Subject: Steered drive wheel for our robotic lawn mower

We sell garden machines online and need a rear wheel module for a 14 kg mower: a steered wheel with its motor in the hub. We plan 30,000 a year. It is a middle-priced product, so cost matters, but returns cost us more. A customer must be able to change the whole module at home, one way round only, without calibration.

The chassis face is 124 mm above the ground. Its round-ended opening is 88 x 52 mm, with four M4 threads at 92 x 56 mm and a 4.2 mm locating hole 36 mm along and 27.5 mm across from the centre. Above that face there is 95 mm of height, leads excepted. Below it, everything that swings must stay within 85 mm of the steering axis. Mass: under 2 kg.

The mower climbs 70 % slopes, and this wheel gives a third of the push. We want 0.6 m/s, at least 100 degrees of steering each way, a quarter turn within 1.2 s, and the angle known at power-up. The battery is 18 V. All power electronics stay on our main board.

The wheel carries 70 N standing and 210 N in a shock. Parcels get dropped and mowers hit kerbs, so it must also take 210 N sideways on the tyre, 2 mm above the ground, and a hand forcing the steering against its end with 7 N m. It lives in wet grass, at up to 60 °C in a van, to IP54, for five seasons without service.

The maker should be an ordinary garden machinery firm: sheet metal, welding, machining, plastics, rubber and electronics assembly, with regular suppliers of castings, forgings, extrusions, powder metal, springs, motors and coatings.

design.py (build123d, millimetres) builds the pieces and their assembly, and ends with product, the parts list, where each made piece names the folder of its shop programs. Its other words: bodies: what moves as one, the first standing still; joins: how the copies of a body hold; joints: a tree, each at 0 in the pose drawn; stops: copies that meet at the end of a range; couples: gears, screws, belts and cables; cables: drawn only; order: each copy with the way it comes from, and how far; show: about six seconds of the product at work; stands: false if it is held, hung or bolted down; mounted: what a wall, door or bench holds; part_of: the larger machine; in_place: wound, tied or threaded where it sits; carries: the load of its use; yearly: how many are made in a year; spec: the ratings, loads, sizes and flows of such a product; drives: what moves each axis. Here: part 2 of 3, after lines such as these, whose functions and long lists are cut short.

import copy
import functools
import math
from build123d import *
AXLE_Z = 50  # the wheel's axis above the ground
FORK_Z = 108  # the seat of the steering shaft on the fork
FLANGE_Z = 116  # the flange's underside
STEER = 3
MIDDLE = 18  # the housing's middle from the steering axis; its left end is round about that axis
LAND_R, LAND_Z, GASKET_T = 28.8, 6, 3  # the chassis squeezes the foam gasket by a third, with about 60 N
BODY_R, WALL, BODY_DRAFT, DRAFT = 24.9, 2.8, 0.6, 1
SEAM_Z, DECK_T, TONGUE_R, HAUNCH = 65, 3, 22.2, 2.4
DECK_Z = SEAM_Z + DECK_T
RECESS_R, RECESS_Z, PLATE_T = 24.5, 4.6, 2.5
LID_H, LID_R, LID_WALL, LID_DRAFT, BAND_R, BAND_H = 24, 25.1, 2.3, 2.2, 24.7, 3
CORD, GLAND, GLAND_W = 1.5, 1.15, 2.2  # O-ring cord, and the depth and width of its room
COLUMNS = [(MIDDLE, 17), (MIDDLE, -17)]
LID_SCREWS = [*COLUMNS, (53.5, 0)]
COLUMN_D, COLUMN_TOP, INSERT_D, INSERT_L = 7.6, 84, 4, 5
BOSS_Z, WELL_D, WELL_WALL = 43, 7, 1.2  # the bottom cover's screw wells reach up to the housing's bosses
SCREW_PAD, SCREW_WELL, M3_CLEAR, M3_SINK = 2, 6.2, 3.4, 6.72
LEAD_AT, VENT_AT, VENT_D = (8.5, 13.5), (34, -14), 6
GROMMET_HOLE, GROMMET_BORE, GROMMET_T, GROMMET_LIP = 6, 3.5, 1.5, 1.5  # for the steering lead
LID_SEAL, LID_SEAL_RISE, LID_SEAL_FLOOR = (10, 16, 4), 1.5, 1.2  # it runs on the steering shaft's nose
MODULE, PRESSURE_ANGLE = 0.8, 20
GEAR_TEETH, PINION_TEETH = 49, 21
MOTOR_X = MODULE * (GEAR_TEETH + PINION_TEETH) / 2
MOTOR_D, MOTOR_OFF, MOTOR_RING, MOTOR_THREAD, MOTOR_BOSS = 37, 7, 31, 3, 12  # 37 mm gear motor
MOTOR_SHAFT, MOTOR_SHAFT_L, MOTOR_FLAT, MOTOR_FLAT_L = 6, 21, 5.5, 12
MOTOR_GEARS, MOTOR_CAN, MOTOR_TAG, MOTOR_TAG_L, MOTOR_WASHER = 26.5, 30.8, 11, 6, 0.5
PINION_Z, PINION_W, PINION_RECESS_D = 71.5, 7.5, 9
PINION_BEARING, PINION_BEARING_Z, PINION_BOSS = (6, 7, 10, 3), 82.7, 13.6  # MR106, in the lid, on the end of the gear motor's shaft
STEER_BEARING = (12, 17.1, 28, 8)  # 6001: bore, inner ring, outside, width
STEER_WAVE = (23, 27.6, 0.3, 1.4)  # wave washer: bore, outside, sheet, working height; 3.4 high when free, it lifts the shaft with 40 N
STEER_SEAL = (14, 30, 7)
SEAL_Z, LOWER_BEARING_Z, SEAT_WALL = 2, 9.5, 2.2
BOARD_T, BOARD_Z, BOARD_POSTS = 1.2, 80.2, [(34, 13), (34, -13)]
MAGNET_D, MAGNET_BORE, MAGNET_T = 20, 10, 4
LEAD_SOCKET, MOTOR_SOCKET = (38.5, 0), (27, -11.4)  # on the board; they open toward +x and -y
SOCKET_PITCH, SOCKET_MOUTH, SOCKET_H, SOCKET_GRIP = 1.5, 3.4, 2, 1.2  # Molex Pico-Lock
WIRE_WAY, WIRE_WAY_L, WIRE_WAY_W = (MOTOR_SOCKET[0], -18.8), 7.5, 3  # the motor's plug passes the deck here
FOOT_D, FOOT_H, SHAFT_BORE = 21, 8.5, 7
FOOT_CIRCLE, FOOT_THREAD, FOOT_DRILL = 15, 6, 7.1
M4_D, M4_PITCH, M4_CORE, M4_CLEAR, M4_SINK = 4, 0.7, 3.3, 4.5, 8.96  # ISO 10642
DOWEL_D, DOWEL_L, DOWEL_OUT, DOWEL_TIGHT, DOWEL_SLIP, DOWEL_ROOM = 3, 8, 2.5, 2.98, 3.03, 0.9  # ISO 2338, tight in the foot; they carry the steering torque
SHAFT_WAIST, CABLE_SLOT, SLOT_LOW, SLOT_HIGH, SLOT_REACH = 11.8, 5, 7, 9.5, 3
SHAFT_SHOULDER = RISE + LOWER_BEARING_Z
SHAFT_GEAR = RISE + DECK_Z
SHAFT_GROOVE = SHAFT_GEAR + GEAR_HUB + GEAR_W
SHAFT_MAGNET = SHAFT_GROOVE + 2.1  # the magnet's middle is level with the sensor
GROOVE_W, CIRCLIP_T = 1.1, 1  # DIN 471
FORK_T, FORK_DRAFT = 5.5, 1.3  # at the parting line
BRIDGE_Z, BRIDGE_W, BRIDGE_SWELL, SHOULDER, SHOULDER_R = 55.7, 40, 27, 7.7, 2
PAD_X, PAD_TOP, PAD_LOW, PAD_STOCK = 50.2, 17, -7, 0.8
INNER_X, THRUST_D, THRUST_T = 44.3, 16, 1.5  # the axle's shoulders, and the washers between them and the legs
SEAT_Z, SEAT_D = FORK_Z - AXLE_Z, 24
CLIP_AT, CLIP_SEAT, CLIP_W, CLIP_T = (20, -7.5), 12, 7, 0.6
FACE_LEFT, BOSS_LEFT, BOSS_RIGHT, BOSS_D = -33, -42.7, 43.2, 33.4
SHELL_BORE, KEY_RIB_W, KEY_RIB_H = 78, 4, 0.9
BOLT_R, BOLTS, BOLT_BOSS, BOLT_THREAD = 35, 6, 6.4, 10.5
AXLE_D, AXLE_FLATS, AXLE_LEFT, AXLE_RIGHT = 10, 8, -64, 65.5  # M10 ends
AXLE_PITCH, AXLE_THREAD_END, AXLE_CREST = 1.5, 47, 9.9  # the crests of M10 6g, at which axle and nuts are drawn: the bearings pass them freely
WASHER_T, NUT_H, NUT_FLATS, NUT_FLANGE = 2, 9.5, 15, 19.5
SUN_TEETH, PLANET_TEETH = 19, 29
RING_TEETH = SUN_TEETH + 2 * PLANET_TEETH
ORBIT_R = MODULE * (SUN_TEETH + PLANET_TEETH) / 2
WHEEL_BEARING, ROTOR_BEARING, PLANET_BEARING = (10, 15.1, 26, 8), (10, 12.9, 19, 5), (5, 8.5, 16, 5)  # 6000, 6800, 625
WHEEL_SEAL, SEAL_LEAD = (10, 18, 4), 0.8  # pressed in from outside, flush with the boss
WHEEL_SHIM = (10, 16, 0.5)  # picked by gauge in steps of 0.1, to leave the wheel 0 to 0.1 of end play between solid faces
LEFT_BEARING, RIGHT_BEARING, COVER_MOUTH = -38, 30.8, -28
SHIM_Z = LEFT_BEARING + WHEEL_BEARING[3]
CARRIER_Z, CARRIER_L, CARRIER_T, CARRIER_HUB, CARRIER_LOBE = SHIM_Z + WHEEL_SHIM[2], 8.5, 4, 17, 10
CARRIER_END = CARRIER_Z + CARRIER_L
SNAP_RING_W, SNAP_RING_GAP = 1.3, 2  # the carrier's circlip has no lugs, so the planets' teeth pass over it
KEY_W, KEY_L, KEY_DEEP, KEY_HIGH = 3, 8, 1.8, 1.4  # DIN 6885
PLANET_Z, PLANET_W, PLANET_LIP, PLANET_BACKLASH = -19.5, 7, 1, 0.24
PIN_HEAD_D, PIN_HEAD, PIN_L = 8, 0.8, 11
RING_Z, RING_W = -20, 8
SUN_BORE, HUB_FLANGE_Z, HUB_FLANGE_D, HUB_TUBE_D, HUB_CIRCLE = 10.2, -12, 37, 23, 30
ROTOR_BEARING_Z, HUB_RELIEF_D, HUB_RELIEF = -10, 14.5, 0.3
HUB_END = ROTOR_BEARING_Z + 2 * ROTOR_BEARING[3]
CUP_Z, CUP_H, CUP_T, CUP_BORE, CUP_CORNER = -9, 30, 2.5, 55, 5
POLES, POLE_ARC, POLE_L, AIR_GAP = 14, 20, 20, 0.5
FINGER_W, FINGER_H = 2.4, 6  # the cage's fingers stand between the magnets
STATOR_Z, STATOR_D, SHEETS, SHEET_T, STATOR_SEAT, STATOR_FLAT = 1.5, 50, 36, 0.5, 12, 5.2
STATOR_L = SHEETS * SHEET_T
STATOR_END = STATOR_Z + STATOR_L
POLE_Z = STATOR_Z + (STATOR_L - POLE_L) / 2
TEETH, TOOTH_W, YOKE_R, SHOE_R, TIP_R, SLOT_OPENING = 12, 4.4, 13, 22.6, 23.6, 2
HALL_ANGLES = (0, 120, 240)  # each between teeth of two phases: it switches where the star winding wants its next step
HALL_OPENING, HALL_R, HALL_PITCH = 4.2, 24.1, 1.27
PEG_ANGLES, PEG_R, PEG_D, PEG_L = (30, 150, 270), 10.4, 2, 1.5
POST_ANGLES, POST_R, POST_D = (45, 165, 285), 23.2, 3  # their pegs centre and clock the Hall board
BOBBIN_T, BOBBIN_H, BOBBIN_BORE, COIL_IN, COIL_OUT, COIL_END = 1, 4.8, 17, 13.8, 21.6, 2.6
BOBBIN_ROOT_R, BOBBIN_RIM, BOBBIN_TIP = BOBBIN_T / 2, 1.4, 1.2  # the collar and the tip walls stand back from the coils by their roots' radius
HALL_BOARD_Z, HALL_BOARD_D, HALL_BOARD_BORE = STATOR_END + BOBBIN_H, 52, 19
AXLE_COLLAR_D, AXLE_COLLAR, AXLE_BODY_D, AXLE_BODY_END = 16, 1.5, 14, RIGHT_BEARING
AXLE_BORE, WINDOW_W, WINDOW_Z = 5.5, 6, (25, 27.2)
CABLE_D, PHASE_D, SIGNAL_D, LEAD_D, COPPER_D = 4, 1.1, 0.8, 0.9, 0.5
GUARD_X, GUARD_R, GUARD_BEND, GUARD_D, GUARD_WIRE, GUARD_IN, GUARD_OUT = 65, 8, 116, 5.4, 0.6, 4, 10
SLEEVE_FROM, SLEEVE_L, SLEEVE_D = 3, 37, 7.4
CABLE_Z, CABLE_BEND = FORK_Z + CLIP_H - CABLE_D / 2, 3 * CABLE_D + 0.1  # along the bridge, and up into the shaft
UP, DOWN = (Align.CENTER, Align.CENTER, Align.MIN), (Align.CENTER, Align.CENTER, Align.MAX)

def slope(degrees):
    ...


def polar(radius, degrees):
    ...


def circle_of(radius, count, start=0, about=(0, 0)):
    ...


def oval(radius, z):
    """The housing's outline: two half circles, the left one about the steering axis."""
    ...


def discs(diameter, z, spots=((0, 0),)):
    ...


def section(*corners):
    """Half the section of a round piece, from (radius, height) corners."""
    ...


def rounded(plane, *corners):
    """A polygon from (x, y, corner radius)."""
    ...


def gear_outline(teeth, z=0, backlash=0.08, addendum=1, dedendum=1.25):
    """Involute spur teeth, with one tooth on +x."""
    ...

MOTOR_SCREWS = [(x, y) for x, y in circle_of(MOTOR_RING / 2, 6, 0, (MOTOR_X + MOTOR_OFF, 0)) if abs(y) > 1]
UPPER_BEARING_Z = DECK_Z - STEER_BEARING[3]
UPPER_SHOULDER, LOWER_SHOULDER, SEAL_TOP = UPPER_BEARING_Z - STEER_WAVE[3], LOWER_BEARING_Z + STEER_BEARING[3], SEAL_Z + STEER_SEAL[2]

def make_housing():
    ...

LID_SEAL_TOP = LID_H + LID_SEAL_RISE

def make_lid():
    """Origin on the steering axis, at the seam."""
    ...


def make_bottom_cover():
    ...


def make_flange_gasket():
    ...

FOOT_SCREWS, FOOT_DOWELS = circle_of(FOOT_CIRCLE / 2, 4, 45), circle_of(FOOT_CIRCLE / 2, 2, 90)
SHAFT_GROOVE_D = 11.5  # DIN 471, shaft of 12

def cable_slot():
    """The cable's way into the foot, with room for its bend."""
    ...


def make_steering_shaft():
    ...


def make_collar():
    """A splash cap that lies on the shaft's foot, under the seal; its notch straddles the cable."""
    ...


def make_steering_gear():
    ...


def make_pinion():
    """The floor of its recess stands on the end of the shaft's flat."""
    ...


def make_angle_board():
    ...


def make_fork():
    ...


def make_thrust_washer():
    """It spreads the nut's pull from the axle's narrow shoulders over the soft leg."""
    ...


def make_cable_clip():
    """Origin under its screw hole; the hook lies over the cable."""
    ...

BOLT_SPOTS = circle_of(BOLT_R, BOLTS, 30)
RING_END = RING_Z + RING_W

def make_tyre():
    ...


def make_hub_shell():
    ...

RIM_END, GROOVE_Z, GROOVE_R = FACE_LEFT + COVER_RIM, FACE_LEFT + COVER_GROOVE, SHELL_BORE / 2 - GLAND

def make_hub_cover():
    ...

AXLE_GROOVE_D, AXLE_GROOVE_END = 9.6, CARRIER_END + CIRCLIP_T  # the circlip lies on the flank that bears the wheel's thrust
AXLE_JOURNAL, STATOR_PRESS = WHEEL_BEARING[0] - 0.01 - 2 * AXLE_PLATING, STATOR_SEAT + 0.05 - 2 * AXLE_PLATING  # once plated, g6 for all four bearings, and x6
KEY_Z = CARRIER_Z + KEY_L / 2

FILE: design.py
def axle_outline(grind=0):
    """(radius, place) from the left end; grind is the stock on the journals and the stator's seat."""
    thread, journal, seat = AXLE_CREST / 2, AXLE_JOURNAL / 2 + grind, STATOR_PRESS / 2 + grind
    ends = lambda side: [(thread, side * (INNER_X + 1)), (journal, side * INNER_X)][::-side]
    return [(thread - 1, AXLE_LEFT), (thread, AXLE_LEFT + 1), *ends(-1), (journal, HUB_END), (seat - 0.2, HUB_END), (seat, HUB_END + 0.6),
            (seat, STATOR_END), (AXLE_COLLAR_D / 2, STATOR_END), (AXLE_COLLAR_D / 2, STATOR_END + AXLE_COLLAR), (AXLE_BODY_D / 2, STATOR_END + AXLE_COLLAR + 1), (AXLE_BODY_D / 2, AXLE_BODY_END),
            (journal, AXLE_BODY_END), *ends(1), (thread, AXLE_RIGHT - 0.8), (thread - 0.8, AXLE_RIGHT)]


def window(width, y):
    with BuildSketch(Plane.XZ.offset(-y)) as outline:
        SlotCenterPoint((0, sum(WINDOW_Z) / 2), (0, WINDOW_Z[1]), width)
    return outline.sketch


def make_axle():
    bore = AXLE_BORE / 2
    with BuildPart() as axle:
        revolve(section((0, AXLE_LEFT), *axle_outline(), (bore + 0.5, AXLE_RIGHT), (bore, AXLE_RIGHT - 0.5), (bore, WINDOW_Z[0]), (0.2, WINDOW_Z[0] - 0.9), (0, WINDOW_Z[0] - 0.9)))
        revolve(section((AXLE_GROOVE_D / 2, AXLE_GROOVE_END), (AXLE_D, AXLE_GROOVE_END), (AXLE_D, AXLE_GROOVE_END - GROOVE_W), (AXLE_GROOVE_D / 2, AXLE_GROOVE_END - GROOVE_W)), mode=Mode.SUBTRACT)
        # flats for the fork's slots
        with Locations(*[(0, side * (AXLE_FLATS / 2 + 1), end * (INNER_X + 15)) for side in (1, -1) for end in (1, -1)]):
            Box(AXLE_D, 2, 30, mode=Mode.SUBTRACT)
        # the stator's flat, the carrier's keyway and the window for the wires
        with Locations((0, STATOR_FLAT + 1, STATOR_END)):
            Box(STATOR_SEAT, 2, STATOR_END - HUB_END + 1, align=DOWN, mode=Mode.SUBTRACT)
        with BuildSketch(Plane.XZ.offset(KEY_DEEP - AXLE_D / 2)):
            with Locations((0, KEY_Z)):
                SlotOverall(KEY_L, KEY_W, rotation=90)
        extrude(amount=-KEY_W, mode=Mode.SUBTRACT)
        extrude(window(WINDOW_W, 0), -AXLE_COLLAR_D, mode=Mode.SUBTRACT)
    return axle.part


PEGS, POSTS = [polar(PEG_R, a) for a in PEG_ANGLES], [polar(POST_R, a) for a in POST_ANGLES]


def slot_corners(opening, past=1):
    """One winding slot, about +x, as (x, y, corner radius)."""
    flank = lambda along: Vector(along, -TOOTH_W / 2).rotate(Axis.Z, 180 / TEETH)
    heel, shoe = flank(YOKE_R), flank(SHOE_R)
    half = [(heel.X, heel.Y, 0.5), (shoe.X, shoe.Y, 0.5), (TIP_R, opening / 2, 0), (STATOR_D / 2 + past, opening / 2, 0)]
    return [(x, -y, r) for x, y, r in half] + half[::-1]


def slot_opening(angle):
    return HALL_OPENING if angle in HALL_ANGLES else SLOT_OPENING


def stator_bore():
    with BuildSketch() as outline:
        Circle(STATOR_SEAT / 2)
        with Locations((0, STATOR_FLAT)):
            Rectangle(STATOR_SEAT, 2, align=(Align.CENTER, Align.MIN), mode=Mode.SUBTRACT)
    return outline.sketch


def make_lamination():
    with BuildPart() as sheet:
        with BuildSketch():
            Circle(STATOR_D / 2)
            for angle in range(0, 360, 360 // TEETH):
                add(rounded(Plane.XY.rotated((0, 0, angle)), *slot_corners(slot_opening(angle))), mode=Mode.SUBTRACT)
            add(stator_bore(), mode=Mode.SUBTRACT)
            with Locations(*PEGS):
                Circle(PEG_D / 2, mode=Mode.SUBTRACT)
        extrude(amount=SHEET_T)
    return sheet.part


def make_slot_insulator():
    """A star that keeps the coils off the teeth's edges; its collar and posts carry the Hall board."""
    collar, wall, bore = COIL_IN - BOBBIN_ROOT_R, COIL_OUT + BOBBIN_ROOT_R, BOBBIN_BORE / 2
    tip, crest = wall + BOBBIN_TIP, BOBBIN_T + COIL_END
    with BuildPart() as star:
        revolve(rounded(Plane.XZ, (bore, 0, 0), (tip, 0, 0), (tip - 0.1, crest, 0), (wall + 0.1, crest, 0), (wall, BOBBIN_T, BOBBIN_ROOT_R), (collar, BOBBIN_T, BOBBIN_ROOT_R),
                        (collar - 0.1, BOBBIN_H, 0), (collar - BOBBIN_RIM + 0.1, BOBBIN_H, 0), (collar - BOBBIN_RIM, BOBBIN_T, BOBBIN_ROOT_R), (bore, BOBBIN_T, 0)))
        # the gaps over the winding slots leave an arm on each tooth
        with BuildSketch() as gaps:
            Circle(tip + 1)
            Circle(COIL_IN + 0.1, mode=Mode.SUBTRACT)
            with PolarLocations(0, TEETH, 180 / TEETH):
                Rectangle(STATOR_D, TOOTH_W + 0.4, align=(Align.MIN, Align.CENTER), mode=Mode.SUBTRACT)
        extrude(gaps.sketch, BOBBIN_H, taper=-DRAFT, mode=Mode.SUBTRACT)
        extrude(discs(PEG_D - 0.1, 0, PEGS), -PEG_L, taper=DRAFT)
        extrude(discs(POST_D, 0, POSTS), BOBBIN_H, taper=DRAFT)
        with Locations(*[(*at, BOBBIN_H) for at in POSTS]):
            Cylinder(PEG_D / 2 - 0.05, PEG_L, align=UP)
        chamfer(star.edges().group_by(Axis.Z)[-1], 0.3)
    return star.part


def make_coil():
    """Round the tooth that lies on +x; origin in the middle of the stack."""
    length = STATOR_L + 2 * BOBBIN_T
    with BuildPart() as coil:
        for x, end, corner in ((COIL_IN, 1.4, 1.6), (COIL_OUT, COIL_END, 3.4)):
            with BuildSketch(Plane.YZ.offset(x)):
                RectangleRounded(2 * (x * slope(180 / TEETH) - 0.2), length + 2 * end, corner)
        loft()
        Box(STATOR_D, TOOTH_W + 0.4, length, mode=Mode.SUBTRACT)
    return coil.part


PHASE_PADS = [(x, 22) for x in (-4, 0, 4)]
SIGNAL_PADS = [(x, 16.5) for x in (-5, -2.5, 0, 2.5, 5)]
WINDING = [(135, 315, 345, 165), (75, 105, 285, 255), (45, 15, 195, 225)]  # each phase's teeth in series, from its wire to the star point
COIL_PAD_R = 20
COIL_PADS, STAR_PADS = ([polar(COIL_PAD_R, teeth[end]) for teeth in WINDING] for end in (0, -1))
HALL_LEG, HALL_HOLE = 0.4, 0.75


def make_hall_board():
    with BuildPart() as board:
        extrude(discs(HALL_BOARD_D, 0), BOARD_T)
        extrude(discs(HALL_BOARD_BORE, 0), BOARD_T, mode=Mode.SUBTRACT)
        extrude(discs(PEG_D, 0, POSTS), BOARD_T, mode=Mode.SUBTRACT)
        with PolarLocations(HALL_R, len(HALL_ANGLES), HALL_ANGLES[0]):
            with GridLocations(0, HALL_PITCH, 1, 3):
                Cylinder(HALL_HOLE / 2, BOARD_T, align=UP, mode=Mode.SUBTRACT)
    return board.part


HUB_SCREWS = circle_of(HUB_CIRCLE / 2, 3)
ROTOR_SEAT = ROTOR_BEARING[2] / 2 - 0.002  # K7


def make_sun_hub():
    """The sun gear, the flange for the rotor cup and the tube for the rotor's two bearings, in one."""
    with BuildPart() as hub:
        extrude(gear_outline(SUN_TEETH, PLANET_Z), HUB_FLANGE_Z - PLANET_Z)
        extrude(discs(HUB_FLANGE_D, HUB_FLANGE_Z), CUP_Z - HUB_FLANGE_Z)
        extrude(discs(HUB_TUBE_D, CUP_Z), HUB_END - CUP_Z)
        revolve(section((0, PLANET_Z), (SUN_BORE / 2, PLANET_Z), (SUN_BORE / 2, ROTOR_BEARING_Z - HUB_RELIEF), (HUB_RELIEF_D / 2, ROTOR_BEARING_Z - HUB_RELIEF), (HUB_RELIEF_D / 2, ROTOR_BEARING_Z),
                        (ROTOR_SEAT, ROTOR_BEARING_Z), (ROTOR_SEAT, HUB_END - 0.3), (ROTOR_SEAT + 0.3, HUB_END), (0, HUB_END)), mode=Mode.SUBTRACT)
        extrude(discs(3, HUB_FLANGE_Z, HUB_SCREWS), CUP_Z - HUB_FLANGE_Z, mode=Mode.SUBTRACT)
    return hub.part


CUP_HOLE = HUB_TUBE_D + 0.1


def make_rotor_cup():
    inner = CUP_BORE / 2
    with BuildPart() as cup:
        revolve(rounded(Plane.XZ, (CUP_HOLE / 2, 0, 0), (inner + CUP_T, 0, CUP_CORNER + CUP_T), (inner + CUP_T, CUP_H, 0), (inner, CUP_H, 0), (inner, CUP_T, CUP_CORNER), (CUP_HOLE / 2, CUP_T, 0)))
        extrude(discs(M3_CLEAR, 0, HUB_SCREWS), CUP_T, mode=Mode.SUBTRACT)
    return cup.part


POLE_IN, POLE_OUT = STATOR_D / 2 + AIR_GAP, CUP_BORE / 2 - 0.03
CAGE_R, CAGE_H = CUP_BORE / 2 - 0.12, POLE_Z - CUP_Z - CUP_T
CAGE_FLAT = CAGE_R - 0.4  # it keeps the gate's vestige off the cup


def make_magnet_cage():
    """Origin on the cup's floor. It lies in the cup's corner; the magnets stand on it, and its fingers space them."""
    with BuildPart() as cage:
        revolve(rounded(Plane.XZ, (0, 0, 0), (CAGE_R, 0, CUP_CORNER), (CAGE_R, CAGE_H, 0), (0, CAGE_H, 0)))
        extrude(discs(2 * POLE_IN + 0.2, 0), CAGE_H, taper=BODY_DRAFT, mode=Mode.SUBTRACT)
        split(bisect_by=Plane((0, CAGE_FLAT, CAGE_H), z_dir=(0, -1, slope(DRAFT))))
        with BuildSketch(Plane.XY.offset(CAGE_H)):
            with PolarLocations((POLE_IN + CAGE_R) / 2, POLES, (POLE_ARC + 360 / POLES) / 2):
                Rectangle(CAGE_R - POLE_IN - 0.5, FINGER_W)
        extrude(amount=FINGER_H, taper=DRAFT)
        chamfer(cage.edges().group_by(Axis.Z)[-1], 0.3)
    return cage.part


def make_planet():
    """Moulded over its bearing, with a lip on each face of the outer ring; nylon is tough, and eases the strain that its shrinkage leaves in the rim."""
    with BuildPart() as planet:
        extrude(gear_outline(PLANET_TEETH, backlash=PLANET_BACKLASH), PLANET_W)
        extrude(discs(PLANET_BEARING[2] - 2 * PLANET_LIP, 0), PLANET_W, mode=Mode.SUBTRACT)
        extrude(discs(PLANET_BEARING[2], PLANET_LIP), PLANET_BEARING[3], mode=Mode.SUBTRACT)
    return planet.part


PIN_R, PIN_HOLE = PLANET_BEARING[0] / 2 + 0.003, 4.98  # k5 in the bearing, and tight in the carrier


def make_planet_pin():
    """Origin under its head."""
    with BuildPart() as pin:
        revolve(section((0, -PIN_L), (PIN_R - 0.3, -PIN_L), (PIN_R, 0.6 - PIN_L), (PIN_R, 0), (PIN_HEAD_D / 2, 0), (PIN_HEAD_D / 2, PIN_HEAD - 0.3), (PIN_HEAD_D / 2 - 0.3, PIN_HEAD), (0, PIN_HEAD)))
    return pin.part


PLANET_SPOTS = circle_of(ORBIT_R, 3)
CARRIER_BORE = AXLE_D + 0.1


def carrier_bore(z):
    with BuildSketch(Plane.XY.offset(z)) as outline:
        Circle(CARRIER_BORE / 2)
        Rectangle(KEY_W + 0.08, AXLE_D / 2 + KEY_HIGH, align=(Align.CENTER, Align.MIN))
    return outline.sketch


def carrier_outline(z):
    return rounded(Plane.XY.offset(z), *[(*polar(ORBIT_R + CARRIER_LOBE, a), CARRIER_LOBE / 2) for a in (0, 120, 240)])


def make_carrier():
    boss_top = PLANET_Z + PLANET_LIP
    with BuildPart() as carrier:
        extrude(carrier_outline(CARRIER_END), -CARRIER_T)
        extrude(discs(CARRIER_HUB, CARRIER_Z), CARRIER_L)
        extrude(discs(PLANET_BEARING[1], CARRIER_END, PLANET_SPOTS), boss_top - CARRIER_END)
        extrude(carrier_bore(CARRIER_Z), CARRIER_L, mode=Mode.SUBTRACT)
        extrude(discs(PIN_HOLE, boss_top, PLANET_SPOTS), -CARRIER_L, mode=Mode.SUBTRACT)
        extrude(discs(PIN_HOLE + 0.6, boss_top, PLANET_SPOTS), -0.5, taper=45, mode=Mode.SUBTRACT)
    return carrier.part


RING_D, RING_HOLE = SHELL_BORE - 0.15, 3.3


def ring_teeth(z):
    """The room inside the ring, with rounded roots."""
    with BuildSketch(Plane.XY.offset(z)) as outline:
        add(gear_outline(RING_TEETH, backlash=-0.08, addendum=1.3, dedendum=0.8))
        fillet(outline.vertices().filter_by(lambda v: math.hypot(v.X, v.Y) > MODULE * RING_TEETH / 2), 0.25)
    return outline.sketch


def make_ring_gear():
    with BuildPart() as ring:
        Cylinder(RING_D / 2, RING_W, align=UP)
        extrude(ring_teeth(0), RING_W, mode=Mode.SUBTRACT)
        extrude(discs(RING_HOLE, 0, BOLT_SPOTS), RING_W, mode=Mode.SUBTRACT)
    return ring.part


# ================================================================ Bought parts
def make_inner_ring(bore, inner, outside, width):
    with BuildPart() as ring:
        Cylinder(inner / 2, width, align=UP)
        Cylinder(bore / 2, width, align=UP, mode=Mode.SUBTRACT)
        chamfer(ring.edges().filter_by(GeomType.CIRCLE).group_by(SortBy.RADIUS)[0], 0.3)
    return ring.part


def make_outer_ring(bore, inner, outside, width):
    """With its balls and sunk seals."""
    a, b, c = inner / 2 + 0.05, (outside + bore - inner) / 2, outside / 2
    with BuildPart() as ring:
        revolve(section((a, 0.3), (b, 0.3), (b, 0), (c - 0.2, 0), (c, 0.2), (c, width - 0.2), (c - 0.2, width), (b, width), (b, width - 0.3), (a, width - 0.3)))
    return ring.part


def make_pinion_bearing():
    """The outer ring with its balls, and the inner ring, which they keep in by its raceway."""
    bore, _, outside, width = PINION_BEARING
    pitch, ball = (bore + outside) / 4, 0.35 * (outside - bore) / 2
    with BuildPart() as outer:
        add(make_outer_ring(*PINION_BEARING))
        with Locations((0, 0, width / 2)):
            Torus(pitch, ball)
    with BuildPart() as inner:
        add(make_inner_ring(*PINION_BEARING))
        with Locations((0, 0, width / 2)):
            Torus(pitch, ball + 0.05, mode=Mode.SUBTRACT)
    return outer.part, inner.part


def make_lip_seal(shaft, outside, width):
    """The air side lies on z = 0; with a dust lip."""
    r, h = shaft / 2, (outside - shaft) / 2
    case = [(0.93, 0), (1, 0.1), (1, 0.9), (0.93, 1), (0.76, 1), (0.72, 0.95), (0.72, 0.28)]
    lips = [(0.3, 0.28), (0.25, 0.42), (0.36, 0.56), (0.36, 0.88), (0.3, 0.95), (0.23, 0.95), (0, 0.74), (0, 0.7), (0.2, 0.28), (0.2, 0.2), (0, 0.1), (0, 0.04), (0.22, 0)]
    with BuildPart() as seal:
        revolve(section(*[(r + a * h, b * width) for a, b in case], *[(r + a * width, b * width) for a, b in lips]))
    return seal.part


def make_o_ring(inner_r):
    with BuildPart() as ring:
        Torus(inner_r + CORD / 2, CORD / 2)
    return ring.part


def make_oval_o_ring(inner_r):
    """An O-ring as it lies round the housing's outline."""
    with BuildPart() as ring:
        with BuildSketch(Plane.YZ.offset(MIDDLE)):
            with Locations((inner_r + CORD / 2, 0)):
                Circle(CORD / 2)
        sweep(path=oval(inner_r + CORD / 2, 0).wire())
    return ring.part


def make_wave_washer(bore, outside, sheet, high):
    """Three waves, at its working height."""
    wave = (high - sheet) / 2
    rim = lambda d: Edge.make_spline([(*polar(d / 2, a), wave + polar(wave, 3 * a)[0]) for a in range(0, 360, 10)], periodic=True)
    with BuildPart() as washer:
        extrude(Face.make_surface_from_curves(rim(bore), rim(outside)), sheet, dir=(0, 0, 1))
    return washer.part


def make_circlip(groove, width, lug_w, gap, hole):
    inner, across, lug = groove / 2, (gap + lug_w) / 2, 3.3
    with BuildPart() as ring:
        with BuildSketch():
            with Locations((0, 0.2 * width)):
                Circle(inner + 0.8 * width)
            with Locations((-across, -0.6 * inner), (across, -0.6 * inner)):
                Rectangle(lug_w, inner + lug, align=(Align.CENTER, Align.MAX))
            Circle(inner + lug, mode=Mode.INTERSECT)
            Circle(inner, mode=Mode.SUBTRACT)
            Rectangle(gap, inner + 2 * lug, align=(Align.CENTER, Align.MAX), mode=Mode.SUBTRACT)
            down = math.sqrt((inner + lug - hole) ** 2 - across**2)
            with Locations((-across, -down), (across, -down)):
                Circle(hole / 2, mode=Mode.SUBTRACT)
        extrude(amount=CIRCLIP_T)
    return ring.part


def make_snap_ring():
    with BuildPart() as ring:
        Cylinder(AXLE_GROOVE_D / 2 + SNAP_RING_W, CIRCLIP_T, align=UP)
        Cylinder(AXLE_GROOVE_D / 2, CIRCLIP_T, align=UP, mode=Mode.SUBTRACT)
        Box(SNAP_RING_GAP, AXLE_D, CIRCLIP_T, align=(Align.CENTER, Align.MAX, Align.MIN), mode=Mode.SUBTRACT)
    return ring.part


def make_dowel():
    with BuildPart() as dowel:
        Cylinder(DOWEL_D / 2, DOWEL_L, align=UP)
        chamfer(dowel.edges().filter_by(GeomType.CIRCLE), 0.3)
    return dowel.part


def make_pan_screw(length, d=3, head=5.6, high=2.4, point=0.35):
    with BuildPart() as screw:
        revolve(rounded(Plane.XZ, (0, -length, 0), (d / 2 - min(point, 0.4 * d), -length, 0), (d / 2, point - length, 0), (d / 2, 0, 0), (head / 2, 0, 0), (head / 2, high, 0.55 * high), (0, high, 0)))
        with Locations((0, 0, high)):
            Box(d, d / 5, high / 2, align=DOWN, mode=Mode.SUBTRACT)
            Box(d / 5, d, high / 2, align=DOWN, mode=Mode.SUBTRACT)
    return screw.part


def make_countersunk_screw(length, d=3, head=M3_SINK, key=2):
    with BuildPart() as screw:
        revolve(section((0, -length), (0.4 * d, -length), (d / 2, 0.1 * d - length), (d / 2, (d - head) / 2), (head / 2, 0), (0, 0)))
        with BuildSketch():
            RegularPolygon(key / 2, 6, major_radius=False)
        extrude(amount=-0.65 * key, mode=Mode.SUBTRACT)
    return screw.part


def make_tube(bore, outside, length):
    with BuildPart() as tube:
        Cylinder(outside / 2, length, align=UP)
        Cylinder(bore / 2, length, align=UP, mode=Mode.SUBTRACT)
    return tube.part


def make_window_sealant():
    """It beds the wires where they leave the axle."""
    start = AXLE_BORE / 2 + 0.5
    with BuildPart() as sealant:
        extrude(window(WINDOW_W, start), start - AXLE_BODY_D / 2 - 0.3)
        extrude(window(WINDOW_W - 1, start), -AXLE_BODY_D, mode=Mode.SUBTRACT)  # one opening for the eight wires
    return sealant.part


def make_shaft_sealant():
    """Injected through the foot's slot, with the fork's seat as its floor, until slot and bore are full round the cable."""
    with BuildPart() as sealant:
        add(cable_slot())
        Cylinder(SHAFT_BORE / 2, SLOT_HIGH, align=UP)
        Cylinder(FOOT_D / 2 - 0.5, SLOT_HIGH, align=UP, mode=Mode.INTERSECT)
        with Locations(Plane((CABLE_BEND, 0, CABLE_Z - FORK_Z + CABLE_BEND), z_dir=(0, 1, 0))):
            Torus(CABLE_BEND, CABLE_D / 2, mode=Mode.SUBTRACT)
    return sealant.part


def make_insert():
    with BuildPart() as insert:
        Cylinder(INSERT_D / 2, INSERT_L, align=DOWN)
        Cylinder(1.5, INSERT_L, align=DOWN, mode=Mode.SUBTRACT)
    return insert.part


def make_flange_nut():
    with BuildPart() as nut:
        with BuildSketch():
            RegularPolygon(NUT_FLATS / 2, 6, major_radius=False)
        extrude(amount=NUT_H)
        Cone(0.475 * NUT_FLATS + NUT_H / slope(30), 0.475 * NUT_FLATS, NUT_H, align=UP, mode=Mode.INTERSECT)
        revolve(section((0, 0), (NUT_FLANGE / 2, 0), (NUT_FLANGE / 2, 1.2), (NUT_FLATS / 2 - 0.1, 2.4), (0, 2.4)))
        Cylinder(AXLE_CREST / 2, NUT_H, align=UP, mode=Mode.SUBTRACT)
    return nut.part


def make_key():
    with BuildPart() as key:
        with BuildSketch():
            SlotOverall(KEY_L, KEY_W)
        extrude(amount=KEY_W)
    return key.part


def make_grommet():
    bore, hole, flange, under = GROMMET_BORE / 2, GROMMET_HOLE / 2, GROMMET_HOLE / 2 + GROMMET_LIP, -GROMMET_T - GROMMET_LIP
    with BuildPart() as grommet:
        revolve(rounded(Plane.XZ, (bore, GROMMET_LIP, 0.3), (bore, under, 0.3), (flange, under, 0.6), (flange, -GROMMET_T, 0.6), (hole, -GROMMET_T, 0), (hole, 0, 0), (flange, 0, 0.6), (flange, GROMMET_LIP, 0.6)))
    return grommet.part


def make_vent():
    with BuildPart() as vent:
        revolve(rounded(Plane.XZ, (0, -3, 0), (VENT_D / 2 - 0.4, -3, 0), (VENT_D / 2 - 0.05, -2.3, 0), (VENT_D / 2 - 0.05, 0, 0), (5.7, 0, 0), (5.7, 3.8, 1.6), (0, 3.8, 0)))
        extrude(discs(3, -3), 5, mode=Mode.SUBTRACT)
        with Locations((0, 0, 1.5)):
            Box(12, 1.5, 1.2, mode=Mode.SUBTRACT)
            Box(1.5, 12, 1.2, mode=Mode.SUBTRACT)
    return vent.part


MOTOR_THREADS = circle_of(MOTOR_RING / 2, 6, 30, (0, -MOTOR_OFF))


def make_gear_motor():
    """Origin on the gearbox's face, at the shaft."""
    back, middle = -MOTOR_GEARS - MOTOR_CAN, [(0, -MOTOR_OFF)]
    with BuildPart() as motor:
        extrude(discs(34.5, -MOTOR_GEARS, middle), -MOTOR_CAN)
        fillet(motor.edges().group_by(Axis.Z)[0], 2)
        extrude(discs(MOTOR_D - 0.6, 0, middle), -MOTOR_GEARS)
        extrude(discs(MOTOR_D, 0, middle), -MOTOR_THREAD)
        extrude(discs(MOTOR_D, -MOTOR_GEARS, middle), 1)
        extrude(discs(10, back, middle), -2.5)
        extrude(discs(MOTOR_BOSS, 0), 6)
        Cylinder(MOTOR_SHAFT / 2 + 0.03, 12, mode=Mode.SUBTRACT)
        extrude(discs(3, 0, MOTOR_THREADS), -MOTOR_THREAD, mode=Mode.SUBTRACT)
        with Locations((MOTOR_TAG, -MOTOR_OFF, back), (-MOTOR_TAG, -MOTOR_OFF, back)):
            Box(0.5, 3, MOTOR_TAG_L, align=DOWN)
    return motor.part


def make_gear_motor_shaft():
    with BuildPart() as shaft:
        extrude(discs(MOTOR_SHAFT, -5.9), MOTOR_SHAFT_L + 5.9)
        chamfer(shaft.edges().group_by(Axis.Z)[-1], 0.5)
        with Locations((0, MOTOR_FLAT, MOTOR_SHAFT_L - MOTOR_FLAT_L)):
            Box(MOTOR_SHAFT, MOTOR_SHAFT, MOTOR_SHAFT_L, align=UP, mode=Mode.SUBTRACT)
    return shaft.part


def make_pole_magnet():
    with BuildPart() as magnet:
        revolve(section((POLE_IN, 0), (POLE_OUT, 0), (POLE_OUT, POLE_L), (POLE_IN, POLE_L)), revolution_arc=POLE_ARC)
    return magnet.part


def make_hall_latch():
    """Flat three-lead case; origin at the leads' root."""
    with BuildPart() as latch:
        Box(1.5, 4, 3, align=DOWN)
        with GridLocations(0, HALL_PITCH, 1, 3):
            Box(HALL_LEG, HALL_LEG, BOBBIN_H + BOARD_T + 1, align=UP)
    return latch.part


def guard_point(along):
    """A point of the guard's middle line, and its heading; origin where the bend begins, in the XZ plane."""
    bent = min(max(along, 0), math.radians(GUARD_BEND) * GUARD_R)
    heading = Vector(math.cos(bent / GUARD_R), 0, math.sin(bent / GUARD_R))
    return Vector(GUARD_R * heading.Z, 0, GUARD_R * (1 - heading.X)) + heading * (along - bent), heading


GUARD_ARC = math.radians(GUARD_BEND) * GUARD_R


def make_cable_guard():
    """A close-wound spring, as the cable bends it."""
    turns = round((GUARD_IN + GUARD_ARC + GUARD_OUT) / (1.5 * GUARD_WIRE))
    with BuildPart() as guard:
        for k in range(2 * turns + 1):
            at, heading = guard_point((GUARD_IN + GUARD_ARC + GUARD_OUT) * k / (2 * turns) - GUARD_IN)
            with BuildSketch(Plane(at, x_dir=(0, 1, 0), z_dir=heading)):
                Circle(GUARD_D / 2 - (0 if k % 2 else 0.15 * GUARD_WIRE))
        loft(ruled=True)
        with BuildLine() as way:
            Line(guard_point(-GUARD_IN - 1)[0], guard_point(0)[0])
            ThreePointArc(*[guard_point(GUARD_ARC * k / 2)[0] for k in range(3)])
            Line(guard_point(GUARD_ARC)[0], guard_point(GUARD_ARC + GUARD_OUT + 1)[0])
        with BuildSketch(Plane.YZ.offset(-GUARD_IN - 1)):
            Circle(GUARD_D / 2 - GUARD_WIRE)
        sweep(path=way.line, mode=Mode.SUBTRACT)
    return guard.part


def make_sleeve():
    """Heat-shrink, as it lies on the guard and the cable."""
    r, on_guard, on_cable, step = SLEEVE_D / 2, GUARD_D / 2 + 0.02, CABLE_D / 2 + 0.05, GUARD_OUT - SLEEVE_FROM + 1
    with BuildPart() as sleeve:
        revolve(section((on_guard, 0), (r, 0), (r - 0.1, SLEEVE_L / 2), (r - 0.6, SLEEVE_L / 2 + 3), (r - 0.7, SLEEVE_L), (on_cable, SLEEVE_L), (on_cable, step + 3), (on_guard, step)))
    return sleeve.part


PHASE_PITCH, SIGNAL_PITCH, LEAD_PITCH = 3.6, 2.5, 3


def make_latching_plug(columns, rows, pitch, body, nose):
    """The wires enter at z = 0 and the plug points along z; the latch is on its -y side."""
    wide, deep = columns * pitch + 2.4, rows * pitch + 2.4
    with BuildPart() as plug:
        Box(wide, deep, body, align=UP)
        fillet(plug.edges().filter_by(Axis.Z), 0.6)
        Box(wide + 1, deep + 1, 1.4, align=UP)
        with Locations((0, 0, body)):
            Box(columns * pitch - 0.4, rows * pitch - 0.4, nose / 2, align=UP)
            with GridLocations(pitch, pitch, columns, rows):
                Box(pitch - 0.4, pitch - 0.4, nose, align=UP)
                with Locations((0, 0, nose)):
                    Box(pitch / 2, pitch / 2, 4, align=DOWN, mode=Mode.SUBTRACT)
        y = -deep / 2
        extrude(rounded(Plane.YZ, (y - 3, 4, 0), (y - 3.6, 4, 0), (y - 3.6, 6.5, 0), (y - 2.4, 8, 0), (y - 1.8, body + 4, 0), (y - 0.2, body + 4, 0), (y - 0.2, body + 2.5, 0), (y - 0.9, body + 2.5, 0),
                        (y - 1, body - 1, 0), (y + 0.5, body - 1, 0), (y + 0.5, body - 3, 0), (y - 1.3, body - 3, 0), (y - 1.5, 7, 0)), 2.2, both=True)
    return plug.part


def make_signal_plug():
    wide = 6 * SIGNAL_PITCH
    with BuildPart() as plug:
        Box(wide, 4.5, 10, align=UP)
        Box(wide + 4, 5.5, 2, align=UP)
        with Locations((0, -2.6, 0)):
            with GridLocations(3 * SIGNAL_PITCH, 0, 2, 1):
                Box(1, 1, 10, align=UP)  # keying ribs
        with Locations((0, -2.25, 5)):
            with GridLocations(2 * SIGNAL_PITCH + 0.6, 0, 3, 1):
                Box(2, 3, 2.4, mode=Mode.SUBTRACT)
        with Locations((0, 0, 10)):
            with GridLocations(SIGNAL_PITCH, 0, 5, 1):
                Box(1, 1, 3, align=DOWN, mode=Mode.SUBTRACT)
    return plug.part


def make_board_plug(ways):
    """Origin on the board, at the socket's mouth; the wires leave toward -y."""
    with BuildPart() as plug:  # without the part that the socket covers
        Box((ways + 2) * SOCKET_PITCH, SOCKET_GRIP, SOCKET_H, align=(Align.CENTER, Align.MAX, Align.MIN))
        chamfer(plug.edges().filter_by(Axis.Z).group_by(Axis.Y)[0], 0.4)
        Box(ways * SOCKET_PITCH - 0.2, 2, SOCKET_H, align=(Align.CENTER, Align.MIN, Align.MIN))
    return plug.part


# ================================================================ Places
UNIT = Pos(0, 0, FLANGE_Z)
TURN = Rot(0, 0, STEER)
FORK = TURN * Pos(0, 0, AXLE_Z)
SHAFT = TURN * Pos(0, 0, FORK_Z)
HUB = FORK * Rot(0, 90, 0)
LID = UNIT * Pos(0, 0, SEAM_Z)
PINION = UNIT * Pos(MOTOR_X, 0, SEAM_Z) * Rot(0, 0, -STEER * GEAR_TEETH / PINION_TEETH)

GUARD = FORK * Pos(GUARD_X, 0, 0)
SLEEVE = GUARD * Location(Plane(guard_point(GUARD_ARC + SLEEVE_FROM)[0], x_dir=(0, 1, 0), z_dir=guard_point(GUARD_ARC)[1]))
PLANETS = [HUB * Pos(*at, PLANET_Z) * Rot(0, 0, 120 * k * (1 + SUN_TEETH / PLANET_TEETH)) for k, at in enumerate(PLANET_SPOTS)]
PHASE_PLUG = Pos(-78, 0, 129) * Rot(0, 199, 0)
SIGNAL_PLUG = Pos(-93.5, 0, 135.5) * Rot(0, 246, 0)
LEAD_PLUG = Pos(8.5, LEAD_AT[1], 255) * Rot(0, 4, 0) * Rot(0, 0, 25)
BOARD_TOP = UNIT * Pos(0, 0, BOARD_Z + BOARD_T)
LEAD_MOUTH = BOARD_TOP * Pos(*LEAD_SOCKET) * Rot(0, 0, 90) * Pos(0, -SOCKET_MOUTH)
MOTOR_MOUTH = BOARD_TOP * Pos(*MOTOR_SOCKET) * Pos(0, -SOCKET_MOUTH)
FLIP = Rot(0, 180, 0)

if __name__ == "__main__":
    insert, lamination, insulator, coil, magnet, latch = make_insert(), make_lamination(), make_slot_insulator(), make_coil(), make_pole_magnet(), make_hall_latch()
    planet, pin, nut, washer, wheel_seal = make_planet(), make_planet_pin(), make_flange_nut(), make_tube(10.5, 20, WASHER_T), make_lip_seal(*WHEEL_SEAL)
    steer_in, wheel_in, rotor_in, planet_in = (make_inner_ring(*b) for b in (STEER_BEARING, WHEEL_BEARING, ROTOR_BEARING, PLANET_BEARING))
    steer_out, wheel_out, rotor_out, planet_out = (make_outer_ring(*b) for b in (STEER_BEARING, WHEEL_BEARING, ROTOR_BEARING, PLANET_BEARING))
    screw_5, screw_6, screw_8, board_screw = make_pan_screw(5), make_pan_screw(6), make_pan_screw(8), make_pan_screw(6.5, 2.2, 4.2, 1.8, 1.7)
    foot_screw, hub_screw = make_countersunk_screw(10, M4_D, M4_SINK, 2.5), make_countersunk_screw(30)
    thrust_washer, motor_washer, dowel = make_thrust_washer(), make_tube(3.2, 7, MOTOR_WASHER), make_dowel()
    pinion_seat, (pinion_out, pinion_in) = PINION * Pos(0, 0, PINION_BEARING_Z - SEAM_Z), make_pinion_bearing()
    steer_seats = [UNIT * Pos(0, 0, z) for z in (LOWER_BEARING_Z, UPPER_BEARING_Z)]
    wheel_seats = [HUB * Pos(0, 0, z) for z in (LEFT_BEARING, RIGHT_BEARING)]
    rotor_seats = [HUB * Pos(0, 0, ROTOR_BEARING_Z + k * ROTOR_BEARING[3]) for k in range(2)]
    axle_ends = [HUB * FLIP * Pos(0, 0, PAD_X), HUB * Pos(0, 0, PAD_X) * Rot(0, 0, 30)]
    assembly = Compound(children=[
        UNIT * make_housing(),  # Housing-1
        LID * make_lid(),  # Lid-1
        UNIT * make_bottom_cover(),  # Bottom cover-1
        UNIT * Pos(0, 0, LAND_Z) * make_flange_gasket(),  # Flange gasket-1
        LID * Pos(0, 0, GLAND_W / 2) * make_oval_o_ring(TONGUE_R + (GLAND - CORD) / 2),  # Lid O-ring-1
        UNIT * Pos(0, 0, RECESS_Z - GLAND_W / 2) * make_oval_o_ring(RECESS_R - (GLAND + CORD) / 2),  # Bottom O-ring-1
        *[UNIT * Pos(*at, COLUMN_TOP) * insert for at in LID_SCREWS],  # Insert
        *[UNIT * Pos(*at, BOSS_Z) * FLIP * insert for at in COLUMNS],  # Insert
        *[UNIT * Pos(*at, COLUMN_TOP + SCREW_PAD) * screw_8 for at in LID_SCREWS],  # Housing screw
        *[UNIT * Pos(*at, BOSS_Z - SCREW_PAD) * FLIP * screw_8 for at in COLUMNS],  # Housing screw
        LID * Pos(0, 0, LID_SEAL_TOP) * FLIP * make_lip_seal(*LID_SEAL),  # Lid seal-1
        LID * Pos(*LEAD_AT, LID_H) * make_grommet(),  # Grommet-1
        LID * Pos(*LEAD_AT, LID_H - GROMMET_T - 1) * make_tube(3 * LEAD_D + 0.15, GROMMET_BORE, GROMMET_T + 2),  # Lead sealant-1
        LID * Pos(*VENT_AT, LID_H) * make_vent(),  # Vent-1
        UNIT * Pos(MOTOR_X, 0, SEAM_Z) * Rot(0, 0, 90) * make_gear_motor(),  # Steering motor-1
        PINION * make_gear_motor_shaft(),  # Steering motor shaft-1
        PINION * Pos(0, 0, PINION_Z - SEAM_Z) * make_pinion(),  # Pinion-1
        pinion_seat * pinion_out,  # Pinion bearing outer-1
        pinion_seat * pinion_in,  # Pinion bearing inner-1
        *[UNIT * Pos(*at, DECK_Z) * motor_washer for at in MOTOR_SCREWS],  # Motor washer
        *[UNIT * Pos(*at, DECK_Z + MOTOR_WASHER) * screw_6 for at in MOTOR_SCREWS],  # Motor screw
        UNIT * Pos(0, 0, BOARD_Z) * make_angle_board(),  # Angle board-1
        *[BOARD_TOP * Pos(*at) * board_screw for at in BOARD_POSTS],  # Board screw
        LEAD_MOUTH * make_board_plug(6),  # Board plug-1
        MOTOR_MOUTH * make_board_plug(2),  # Motor plug-1
        UNIT * Pos(0, 0, SEAL_Z) * make_lip_seal(*STEER_SEAL),  # Steering seal-1
        *[seat * steer_out for seat in steer_seats],  # Steering bearing outer
        *[seat * steer_in for seat in steer_seats],  # Steering bearing inner
        UNIT * Pos(0, 0, UPPER_SHOULDER) * make_wave_washer(*STEER_WAVE),  # Steering wave washer-1
        SHAFT * make_steering_shaft(),  # Steering shaft-1
        SHAFT * make_collar(),  # Collar-1
        SHAFT * make_shaft_sealant(),  # Shaft sealant-1
        SHAFT * Pos(0, 0, SHAFT_GEAR) * make_steering_gear(),  # Steering gear-1
        SHAFT * Pos(0, 0, SHAFT_GROOVE) * make_circlip(SHAFT_GROOVE_D, 1.8, 3.4, 3.3, 1.7),  # Gear circlip-1
        SHAFT * Pos(0, 0, SHAFT_MAGNET) * make_tube(MAGNET_BORE, MAGNET_D, MAGNET_T),  # Angle magnet-1
        FORK * make_fork(),  # Fork-1
        *[FORK * Pos(*at, BRIDGE_Z - FORK_T / 2) * FLIP * foot_screw for at in FOOT_SCREWS],  # Fork screw
        *[SHAFT * Pos(*at, -DOWEL_OUT) * dowel for at in FOOT_DOWELS],  # Fork dowel
        SHAFT * Pos(*CLIP_AT, 0) * make_cable_clip(),  # Cable clip-1
        SHAFT * Pos(*CLIP_AT, CLIP_T) * screw_6,  # Clip screw-1
        HUB * make_axle(),  # Axle-1
        *[side * Pos(0, 0, INNER_X) * thrust_washer for side in (HUB * FLIP, HUB)],  # Thrust washer
        *[end * washer for end in axle_ends],  # Axle washer
        *[end * Pos(0, 0, WASHER_T) * nut for end in axle_ends],  # Axle nut
        HUB * Pos(0, 0, INNER_X) * make_tube(CABLE_D, AXLE_BORE, 8),  # Axle sealant-1
        HUB * make_window_sealant(),  # Window sealant-1
        GUARD * make_cable_guard(),  # Cable guard-1
        SLEEVE * make_sleeve(),  # Cable sleeve-1
        *[HUB * Pos(0, 0, STATOR_END - SHEET_T * (k + 1)) * lamination for k in range(SHEETS)],  # Lamination
        HUB * Pos(0, 0, STATOR_Z) * FLIP * insulator,  # Slot insulator-1
        HUB * Pos(0, 0, STATOR_END) * insulator,  # Slot insulator-2
        *[HUB * Pos(0, 0, STATOR_Z + STATOR_L / 2) * Rot(0, 0, (k + 0.5) * 360 / TEETH) * coil for k in range(TEETH)],  # Coil
        *[HUB * Rot(0, 0, angle) * Pos(HALL_R, 0, STATOR_END) * latch for angle in HALL_ANGLES],  # Hall latch
        HUB * Pos(0, 0, HALL_BOARD_Z) * make_hall_board(),  # Hall board-1
        HUB * make_sun_hub(),  # Sun hub-1
        HUB * Pos(0, 0, CUP_Z) * make_rotor_cup(),  # Rotor cup-1
        *[HUB * Pos(*at, CUP_Z + CUP_T) * screw_5 for at in HUB_SCREWS],  # Rotor screw
        HUB * Pos(0, 0, CUP_Z + CUP_T) * make_magnet_cage(),  # Magnet cage-1
        *[HUB * Pos(0, 0, POLE_Z) * Rot(0, 0, k * 360 / POLES) * magnet for k in range(POLES)],  # Pole magnet
        *[seat * rotor_out for seat in rotor_seats],  # Rotor bearing outer
        *[seat * rotor_in for seat in rotor_seats],  # Rotor bearing inner
        HUB * Pos(0, 0, CARRIER_END) * make_snap_ring(),  # Carrier circlip-1
        HUB * Pos(0, AXLE_D / 2 - KEY_DEEP, KEY_Z) * Rot(-90, 0, 90) * make_key(),  # Key-1
        HUB * make_carrier(),  # Carrier-1
        *[place * planet for place in PLANETS],  # Planet
        *[place * Pos(0, 0, PLANET_LIP) * planet_out for place in PLANETS],  # Planet bearing outer
        *[place * Pos(0, 0, PLANET_LIP) * planet_in for place in PLANETS],  # Planet bearing inner
        *[place * Pos(0, 0, PLANET_LIP + PLANET_BEARING[3]) * pin for place in PLANETS],  # Planet pin
        HUB * Pos(0, 0, RING_Z) * make_ring_gear(),  # Ring gear-1
        HUB * make_hub_shell(),  # Hub shell-1
        HUB * make_hub_cover(),  # Hub cover-1
        HUB * make_tyre(),  # Tyre-1
        HUB * Pos(0, 0, GROOVE_Z + GLAND_W / 2) * make_o_ring(GROOVE_R + (GLAND - CORD) / 2),  # Hub O-ring-1
        *[HUB * Pos(*at, FACE_LEFT) * FLIP * hub_screw for at in BOLT_SPOTS],  # Hub screw
        *[seat * wheel_out for seat in wheel_seats],  # Wheel bearing outer
        *[seat * wheel_in for seat in wheel_seats],  # Wheel bearing inner
        HUB * Pos(0, 0, SHIM_Z) * make_tube(*WHEEL_SHIM),  # Wheel shim-1
        HUB * Pos(0, 0, BOSS_LEFT) * wheel_seal,  # Wheel seal-1
        HUB * Pos(0, 0, BOSS_RIGHT) * FLIP * wheel_seal,  # Wheel seal-2
        PHASE_PLUG * make_latching_plug(3, 1, PHASE_PITCH, 16, 14),  # Phase plug-1
        SIGNAL_PLUG * make_signal_plug(),  # Signal plug-1
        LEAD_PLUG * make_latching_plug(3, 2, LEAD_PITCH, 12, 11),  # Steering plug-1
    ])


# ================================================================ Cables
def routed(body, place, corners, radius):
    """Points and headings along straight runs that arcs of one radius join."""
    corners = [Vector(c) for c in corners]
    ways = [(b - a).normalized() for a, b in zip(corners, corners[1:])]
    stations = [(corners[0], ways[0])]
    for corner, before, after in zip(corners[1:], ways, ways[1:]):
        turn = before.get_angle(after)
        if turn < 1:
            continue
        lead, bulge = radius * slope(turn / 2), radius / math.cos(math.radians(turn / 2)) - radius
        stations += [(corner - before * lead, before), (corner + (after - before).normalized() * bulge, (before + after).normalized()), (corner + after * lead, after)]
    stations.append((corners[-1], ways[-1]))
    stations = [s for s, t in zip(stations, stations[1:]) if (s[0] - t[0]).length > 0.3] + stations[-1:]
    return [[body, spot(place, at), [round(v, 3) for v in (place * Pos(at + way)).position - (place * Pos(at)).position]] for at, way in stations]


def spot(place, at=(0, 0, 0)):
    return [round(v, 3) for v in (place * Pos(Vector(at))).position]


def hanging(points, plug, hole):
    """A free wire through points, and square into one hole of a plug."""
    points = [Vector(p) for p in points] + [Vector(spot(plug, (*hole, -4))), Vector(spot(plug, (*hole, 0)))]
    ways = [(b - a).normalized() for a, b in zip(points[:1] + points[:-3], points[1:-1])] + [(points[-1] - points[-2]).normalized()] * 2
    return [["frame", [round(v, 3) for v in p], [round(v, 3) for v in w]] for p, w in zip(points, ways)]


def wire(d, colour, through):
    return {"d": d, "finish": colour + " plastic", "through": through}


JACKET_START, JACKET_END = 37.5, Vector(-46, 0, 219.5)  # in the axle, and where the cores part
LID_TOP = FLANGE_Z + SEAM_Z + LID_H
BRIDGE_RUN, CLIMB, CLIMB_WAY = CABLE_Z - AXLE_Z, *guard_point(GUARD_ARC)
CLIMB_TOP = Vector(GUARD_X, 0, 0) + CLIMB + CLIMB_WAY * ((BRIDGE_RUN - CLIMB.Z) / CLIMB_WAY.Z)
wheel_cable = [
    *routed("fork", FORK, [(JACKET_START, 0, 0), (GUARD_X + GUARD_R * slope(GUARD_BEND / 2), 0, 0), Vector(GUARD_X, 0, 0) + CLIMB + CLIMB_WAY * GUARD_OUT], GUARD_R),
    *routed("fork", FORK, [CLIMB_TOP - CLIMB_WAY * 25, CLIMB_TOP, (CLIP_AT[0] + 5, 0, BRIDGE_RUN)], 5 * CABLE_D),
    *routed("fork", FORK, [(CLIP_AT[0] - 4, 0, BRIDGE_RUN), (0, 0, BRIDGE_RUN), (0, 0, SEAT_Z + SHAFT_SHOULDER + 8)], CABLE_BEND),
    *routed("frame", Pos(), [(0, 0, LID_TOP - 4), (0, 0, LID_TOP + 7), (-10, 0, 222), (-26, 0, 234), JACKET_END], 3.5 * CABLE_D),
]
JACKET_WAY = (JACKET_END - Vector(-26, 0, 234)).normalized()
PHASES, SIGNALS = ("#c9a21e", "#2a5ba8", "#1c7a48"), ("#a32a24", "#7d8f3a", "#27408f", "#3c6fb0", "black")


def hub_wires(d, colours, pads, depth, level):
    """Side by side along the axle and out of its window, then fanned out to the Hall board."""
    rows = [((k - (len(pads) - 1) / 2) * d, pad) for k, pad in enumerate(pads)]
    ways = [[(0.7 * x, depth, JACKET_START), (x, depth, level), (x, AXLE_BODY_D / 2 + 2, level), (*pad, level), (*pad, HALL_BOARD_Z + BOARD_T - 0.2)] for x, pad in rows]
    return [wire(d, colour, routed("fork", HUB, corners, 3.1 * d)) for colour, corners in zip(colours, ways)]


def copper(corners):
    return {"d": COPPER_D, "finish": "copper", "through": routed("fork", HUB, corners, 3.1 * COPPER_D)}


def coil_link(start, end, level):
    """From one coil round the insulator's collar to the next."""
    step, face = math.copysign(180 / TEETH, end - start), STATOR_Z - BOBBIN_T - COIL_END + 0.4
    around = [(*polar(COIL_IN + 0.6, start + k * step), level) for k in range(round((end - start) / step) + 1)]
    return copper([(*polar(COIL_PAD_R, start), face), *around, (*polar(COIL_PAD_R, end), face)])


motor_cores = [*hub_wires(PHASE_D, PHASES, PHASE_PADS, 0.6, HALL_BOARD_Z + 4.5), *hub_wires(SIGNAL_D, SIGNALS, SIGNAL_PADS, -0.5, HALL_BOARD_Z + 3.5)]
coil_leads = [copper([(*pad, STATOR_END + BOBBIN_T + 2), (*pad, HALL_BOARD_Z)]) for pad in COIL_PADS + STAR_PADS]
coil_links = [coil_link(a, b, STATOR_Z - BOBBIN_H + (k + 1) * COPPER_D) for k, teeth in enumerate(WINDING) for a, b in zip(teeth, teeth[1:])]
tails = [wire(PHASE_D, colour, hanging([JACKET_END + (0, k - 1, -0.5), (-49.5 + 0.7 * k, k - 1, 212), (-57.5 + 2.5 * k, k - 2, 186), (-66.5 + 3.2 * k, 0, 158)], PHASE_PLUG, ((1 - k) * PHASE_PITCH, 0)))
         for k, colour in enumerate(PHASES)]
tails += [wire(SIGNAL_D, colour, hanging([JACKET_END + (0, 0.6 * k - 1.2, 0.6), (-51.5 + 0.4 * k, 0.8 * k - 1.6, 211), (-59.5 + 1.1 * (2 * k % 5), 1 - k, 187), (-71.5 + 0.9 * (3 * k % 5), k - 2, 166), (-84 + 0.9 * k, 0, 151 - 1.2 * k)],
                                         SIGNAL_PLUG, ((k - 2) * -SIGNAL_PITCH, 0))) for k, colour in enumerate(SIGNALS)]
LEAD_COLOURS = ("#8a3a1c", "#6b5a50", "#9a4a28", "#3a302c", "#a0522d", "#7a2e1a")
LEAD_TWIST = [(LID_TOP - 1, 0, 0), (LID_TOP + 2, 0, 0), (218, -0.6, 60), (230, -1.8, 120), (242, -2, 180)]  # height, sway and twist
LEAD_WAYS = [(90, 0, -1), (30, -1, -1), (150, 1, -1), (330, -1, 1), (210, 1, 1), (270, 0, 1)]  # angle in the bundle; column and row in the plug


def socket_way(mouth, k, ways):
    return Vector(spot(mouth, ((k - (ways - 1) / 2) * SOCKET_PITCH, -SOCKET_GRIP, SOCKET_H / 2)))


def lead_wire(k, angle, column, row):
    """From the board in a loop that lets the lid lift, up through its grommet, and twisted to the plug."""
    start, (dx, dy) = socket_way(LEAD_MOUTH, k, len(LEAD_WAYS)), polar(LEAD_D + 0.05, angle)
    turn, high, low, (x, y) = start.X + 4.5 - 0.3 * k, start.Z + 2.5 + dx, start.Z + 0.5 + dx, LEAD_AT
    loop = [start, (turn, start.Y, start.Z), (turn, 11 + dy, high), (27, 11 + dy, high), (19, 9.8 + dy, low), (x + dx, y + dy, low), (x + dx, y + dy, LID_TOP - 2)]
    twisted = [Vector(x + sway, y, z) + Vector(dx, dy).rotate(Axis.Z, twist) for z, sway, twist in LEAD_TWIST]
    return wire(LEAD_D, LEAD_COLOURS[k], routed("frame", Pos(), loop, 3.1 * LEAD_D) + hanging(twisted, LEAD_PLUG, (column * LEAD_PITCH, row * LEAD_PITCH / 2)))


def motor_wire(k, colour, tag_y):
    start, tag_z, tag_x = socket_way(MOTOR_MOUTH, k, 2), FLANGE_Z + SEAM_Z - MOTOR_GEARS - MOTOR_CAN - 2, MOTOR_X + MOTOR_OFF - 1.5
    return wire(LEAD_D, colour, routed("frame", Pos(), [start, (start.X, WIRE_WAY[1], start.Z), (start.X, WIRE_WAY[1], tag_z), (start.X, tag_y, tag_z), (tag_x, tag_y, tag_z)], 3.1 * LEAD_D))


steering_wires = [*[lead_wire(k, *way) for k, way in enumerate(LEAD_WAYS)], motor_wire(0, "red", MOTOR_TAG), motor_wire(1, "black", -MOTOR_TAG)]


# ================================================================ Product
def copies(name, count):
    return [f"{name}-{k + 1}" for k in range(count)]


def made(name, material, finish, **more):
    return {name: {"folder": name.lower().replace(" ", "_"), "material": material, "finish": finish, **more}}


def bought(name, kind, material, finish, grams, **more):
    return {name: {"bought": kind, "material": material, "finish": finish, "grams": grams, **more}}


def bearing(name, size):
    return {f"{name} {ring}": {"bought": f"BEARING {size}"} for ring in ("inner", "outer")}


def rings(name, k):
    return [f"{name} outer-{k}", f"{name} inner-{k}"]


def thread(d, pitch, start, end, male=False):
    return {"male": male, "d": d, "pitch": pitch, "from": list(start), "to": list(end)}


def tapped(spots, z0, z1, d=3, pitch=0.5):
    return [thread(d, pitch, (*s, z0), (*s, z1)) for s in spots]


def put(names, way=None, travel=0):
    return {"put": [names] if isinstance(names, str) else names, **({"from": way, "travel": travel} if way else {})}


ABOVE, BELOW = [0, 0, 1], [0, 0, -1]
RIGHT, LEFT, BACK = spot(TURN, (1, 0, 0)), spot(TURN, (-1, 0, 0)), spot(TURN, (0, 1, 0))
BLACK, PAINT = "#1d1e20 plastic", "#111214 paint"
GEAR_MOTOR, SEALANT = "gear motor 37 mm, 12 V, 35 rpm, 0.7 N m", "RTV silicone sealant, neutral cure"
PINION_BEARING_NAME = "ball bearing MR106 ZZ, 6 x 10 x 3"
STEER_RATIO, HUB_RATIO, EFFICIENCY = GEAR_TEETH / PINION_TEETH, RING_TEETH / SUN_TEETH, 0.95
HUB_MOTOR_RATED, HUB_MOTOR_PEAK = 0.52, 0.78  # N m at 2.4 A, with 7 W in the copper, and at 3.6 A

product = {
    "name": "Steered hub motor wheel module",
    "yearly": 30000,
    "part_of": "robotic lawn mower",
    "stands": False,
    "mounted": ["Housing-1"],  # the mower's chassis holds the flange
    "pieces": {
        **made("Housing", "PBT-GF30", BLACK), **made("Lid", "PBT-GF30", BLACK), **made("Bottom cover", "PBT-GF30", BLACK),  # it doesn't swell in the wet, so the bearings' seats keep their size
        **made("Flange gasket", "foam", "black rubber"),  # closed-cell EPDM
        **made("Steering shaft", "stainless steel 304", "stainless steel", threads=tapped(FOOT_SCREWS, 0, FOOT_THREAD, M4_D, M4_PITCH)),  # cold drawn, +C700
        **made("Collar", "acetal (POM)", "#d6d2c8 plastic"),
        **made("Steering gear", "sintered steel", "blackened steel"), **made("Pinion", "sintered steel", "blackened steel"),
        **made("Angle board", "FR4", "green plastic"), **made("Hall board", "FR4", "green plastic"),
        **made("Fork", "aluminium A380", "#bdbcb6 paint", threads=tapped([CLIP_AT], SEAT_Z, SEAT_Z - FORK_T)),
        **made("Cable clip", "stainless steel 304", "stainless steel"), **made("Thrust washer", "stainless spring steel 301", "stainless steel"),
        # the axle is cut from hardened and tempered bar, and its black is electroless nickel of 550 HV, all over
        **made("Axle", "alloy steel 42CrMo4", "blackened steel", threads=[thread(AXLE_CREST, AXLE_PITCH, (0, 0, end), (0, 0, math.copysign(AXLE_THREAD_END, end)), True) for end in (AXLE_LEFT, AXLE_RIGHT)]),
        **made("Lamination", "electrical steel M400-50A", "steel"), **made("Slot insulator", "PA6-GF30", "#e6e0cc plastic"),
        **made("Sun hub", "sintered steel", "steel", threads=tapped(HUB_SCREWS, CUP_Z, HUB_FLANGE_Z)),
        **made("Rotor cup", "steel DC01", "zinc steel"), **made("Magnet cage", "PA6-GF30", BLACK),
        **made("Carrier", "sintered steel", "steel"), **made("Planet", "PA6", "#e8e2cf plastic"),
        **made("Planet pin", "bolt steel 23MnB4", "steel"), **made("Ring gear", "sintered steel", "steel"),
        **made("Hub shell", "aluminium A380", PAINT, threads=tapped(BOLT_SPOTS, RING_END, RING_END + BOLT_THREAD)),
        **made("Hub cover", "aluminium A380", PAINT),
        **made("Tyre", "rubber NR", "black rubber"),
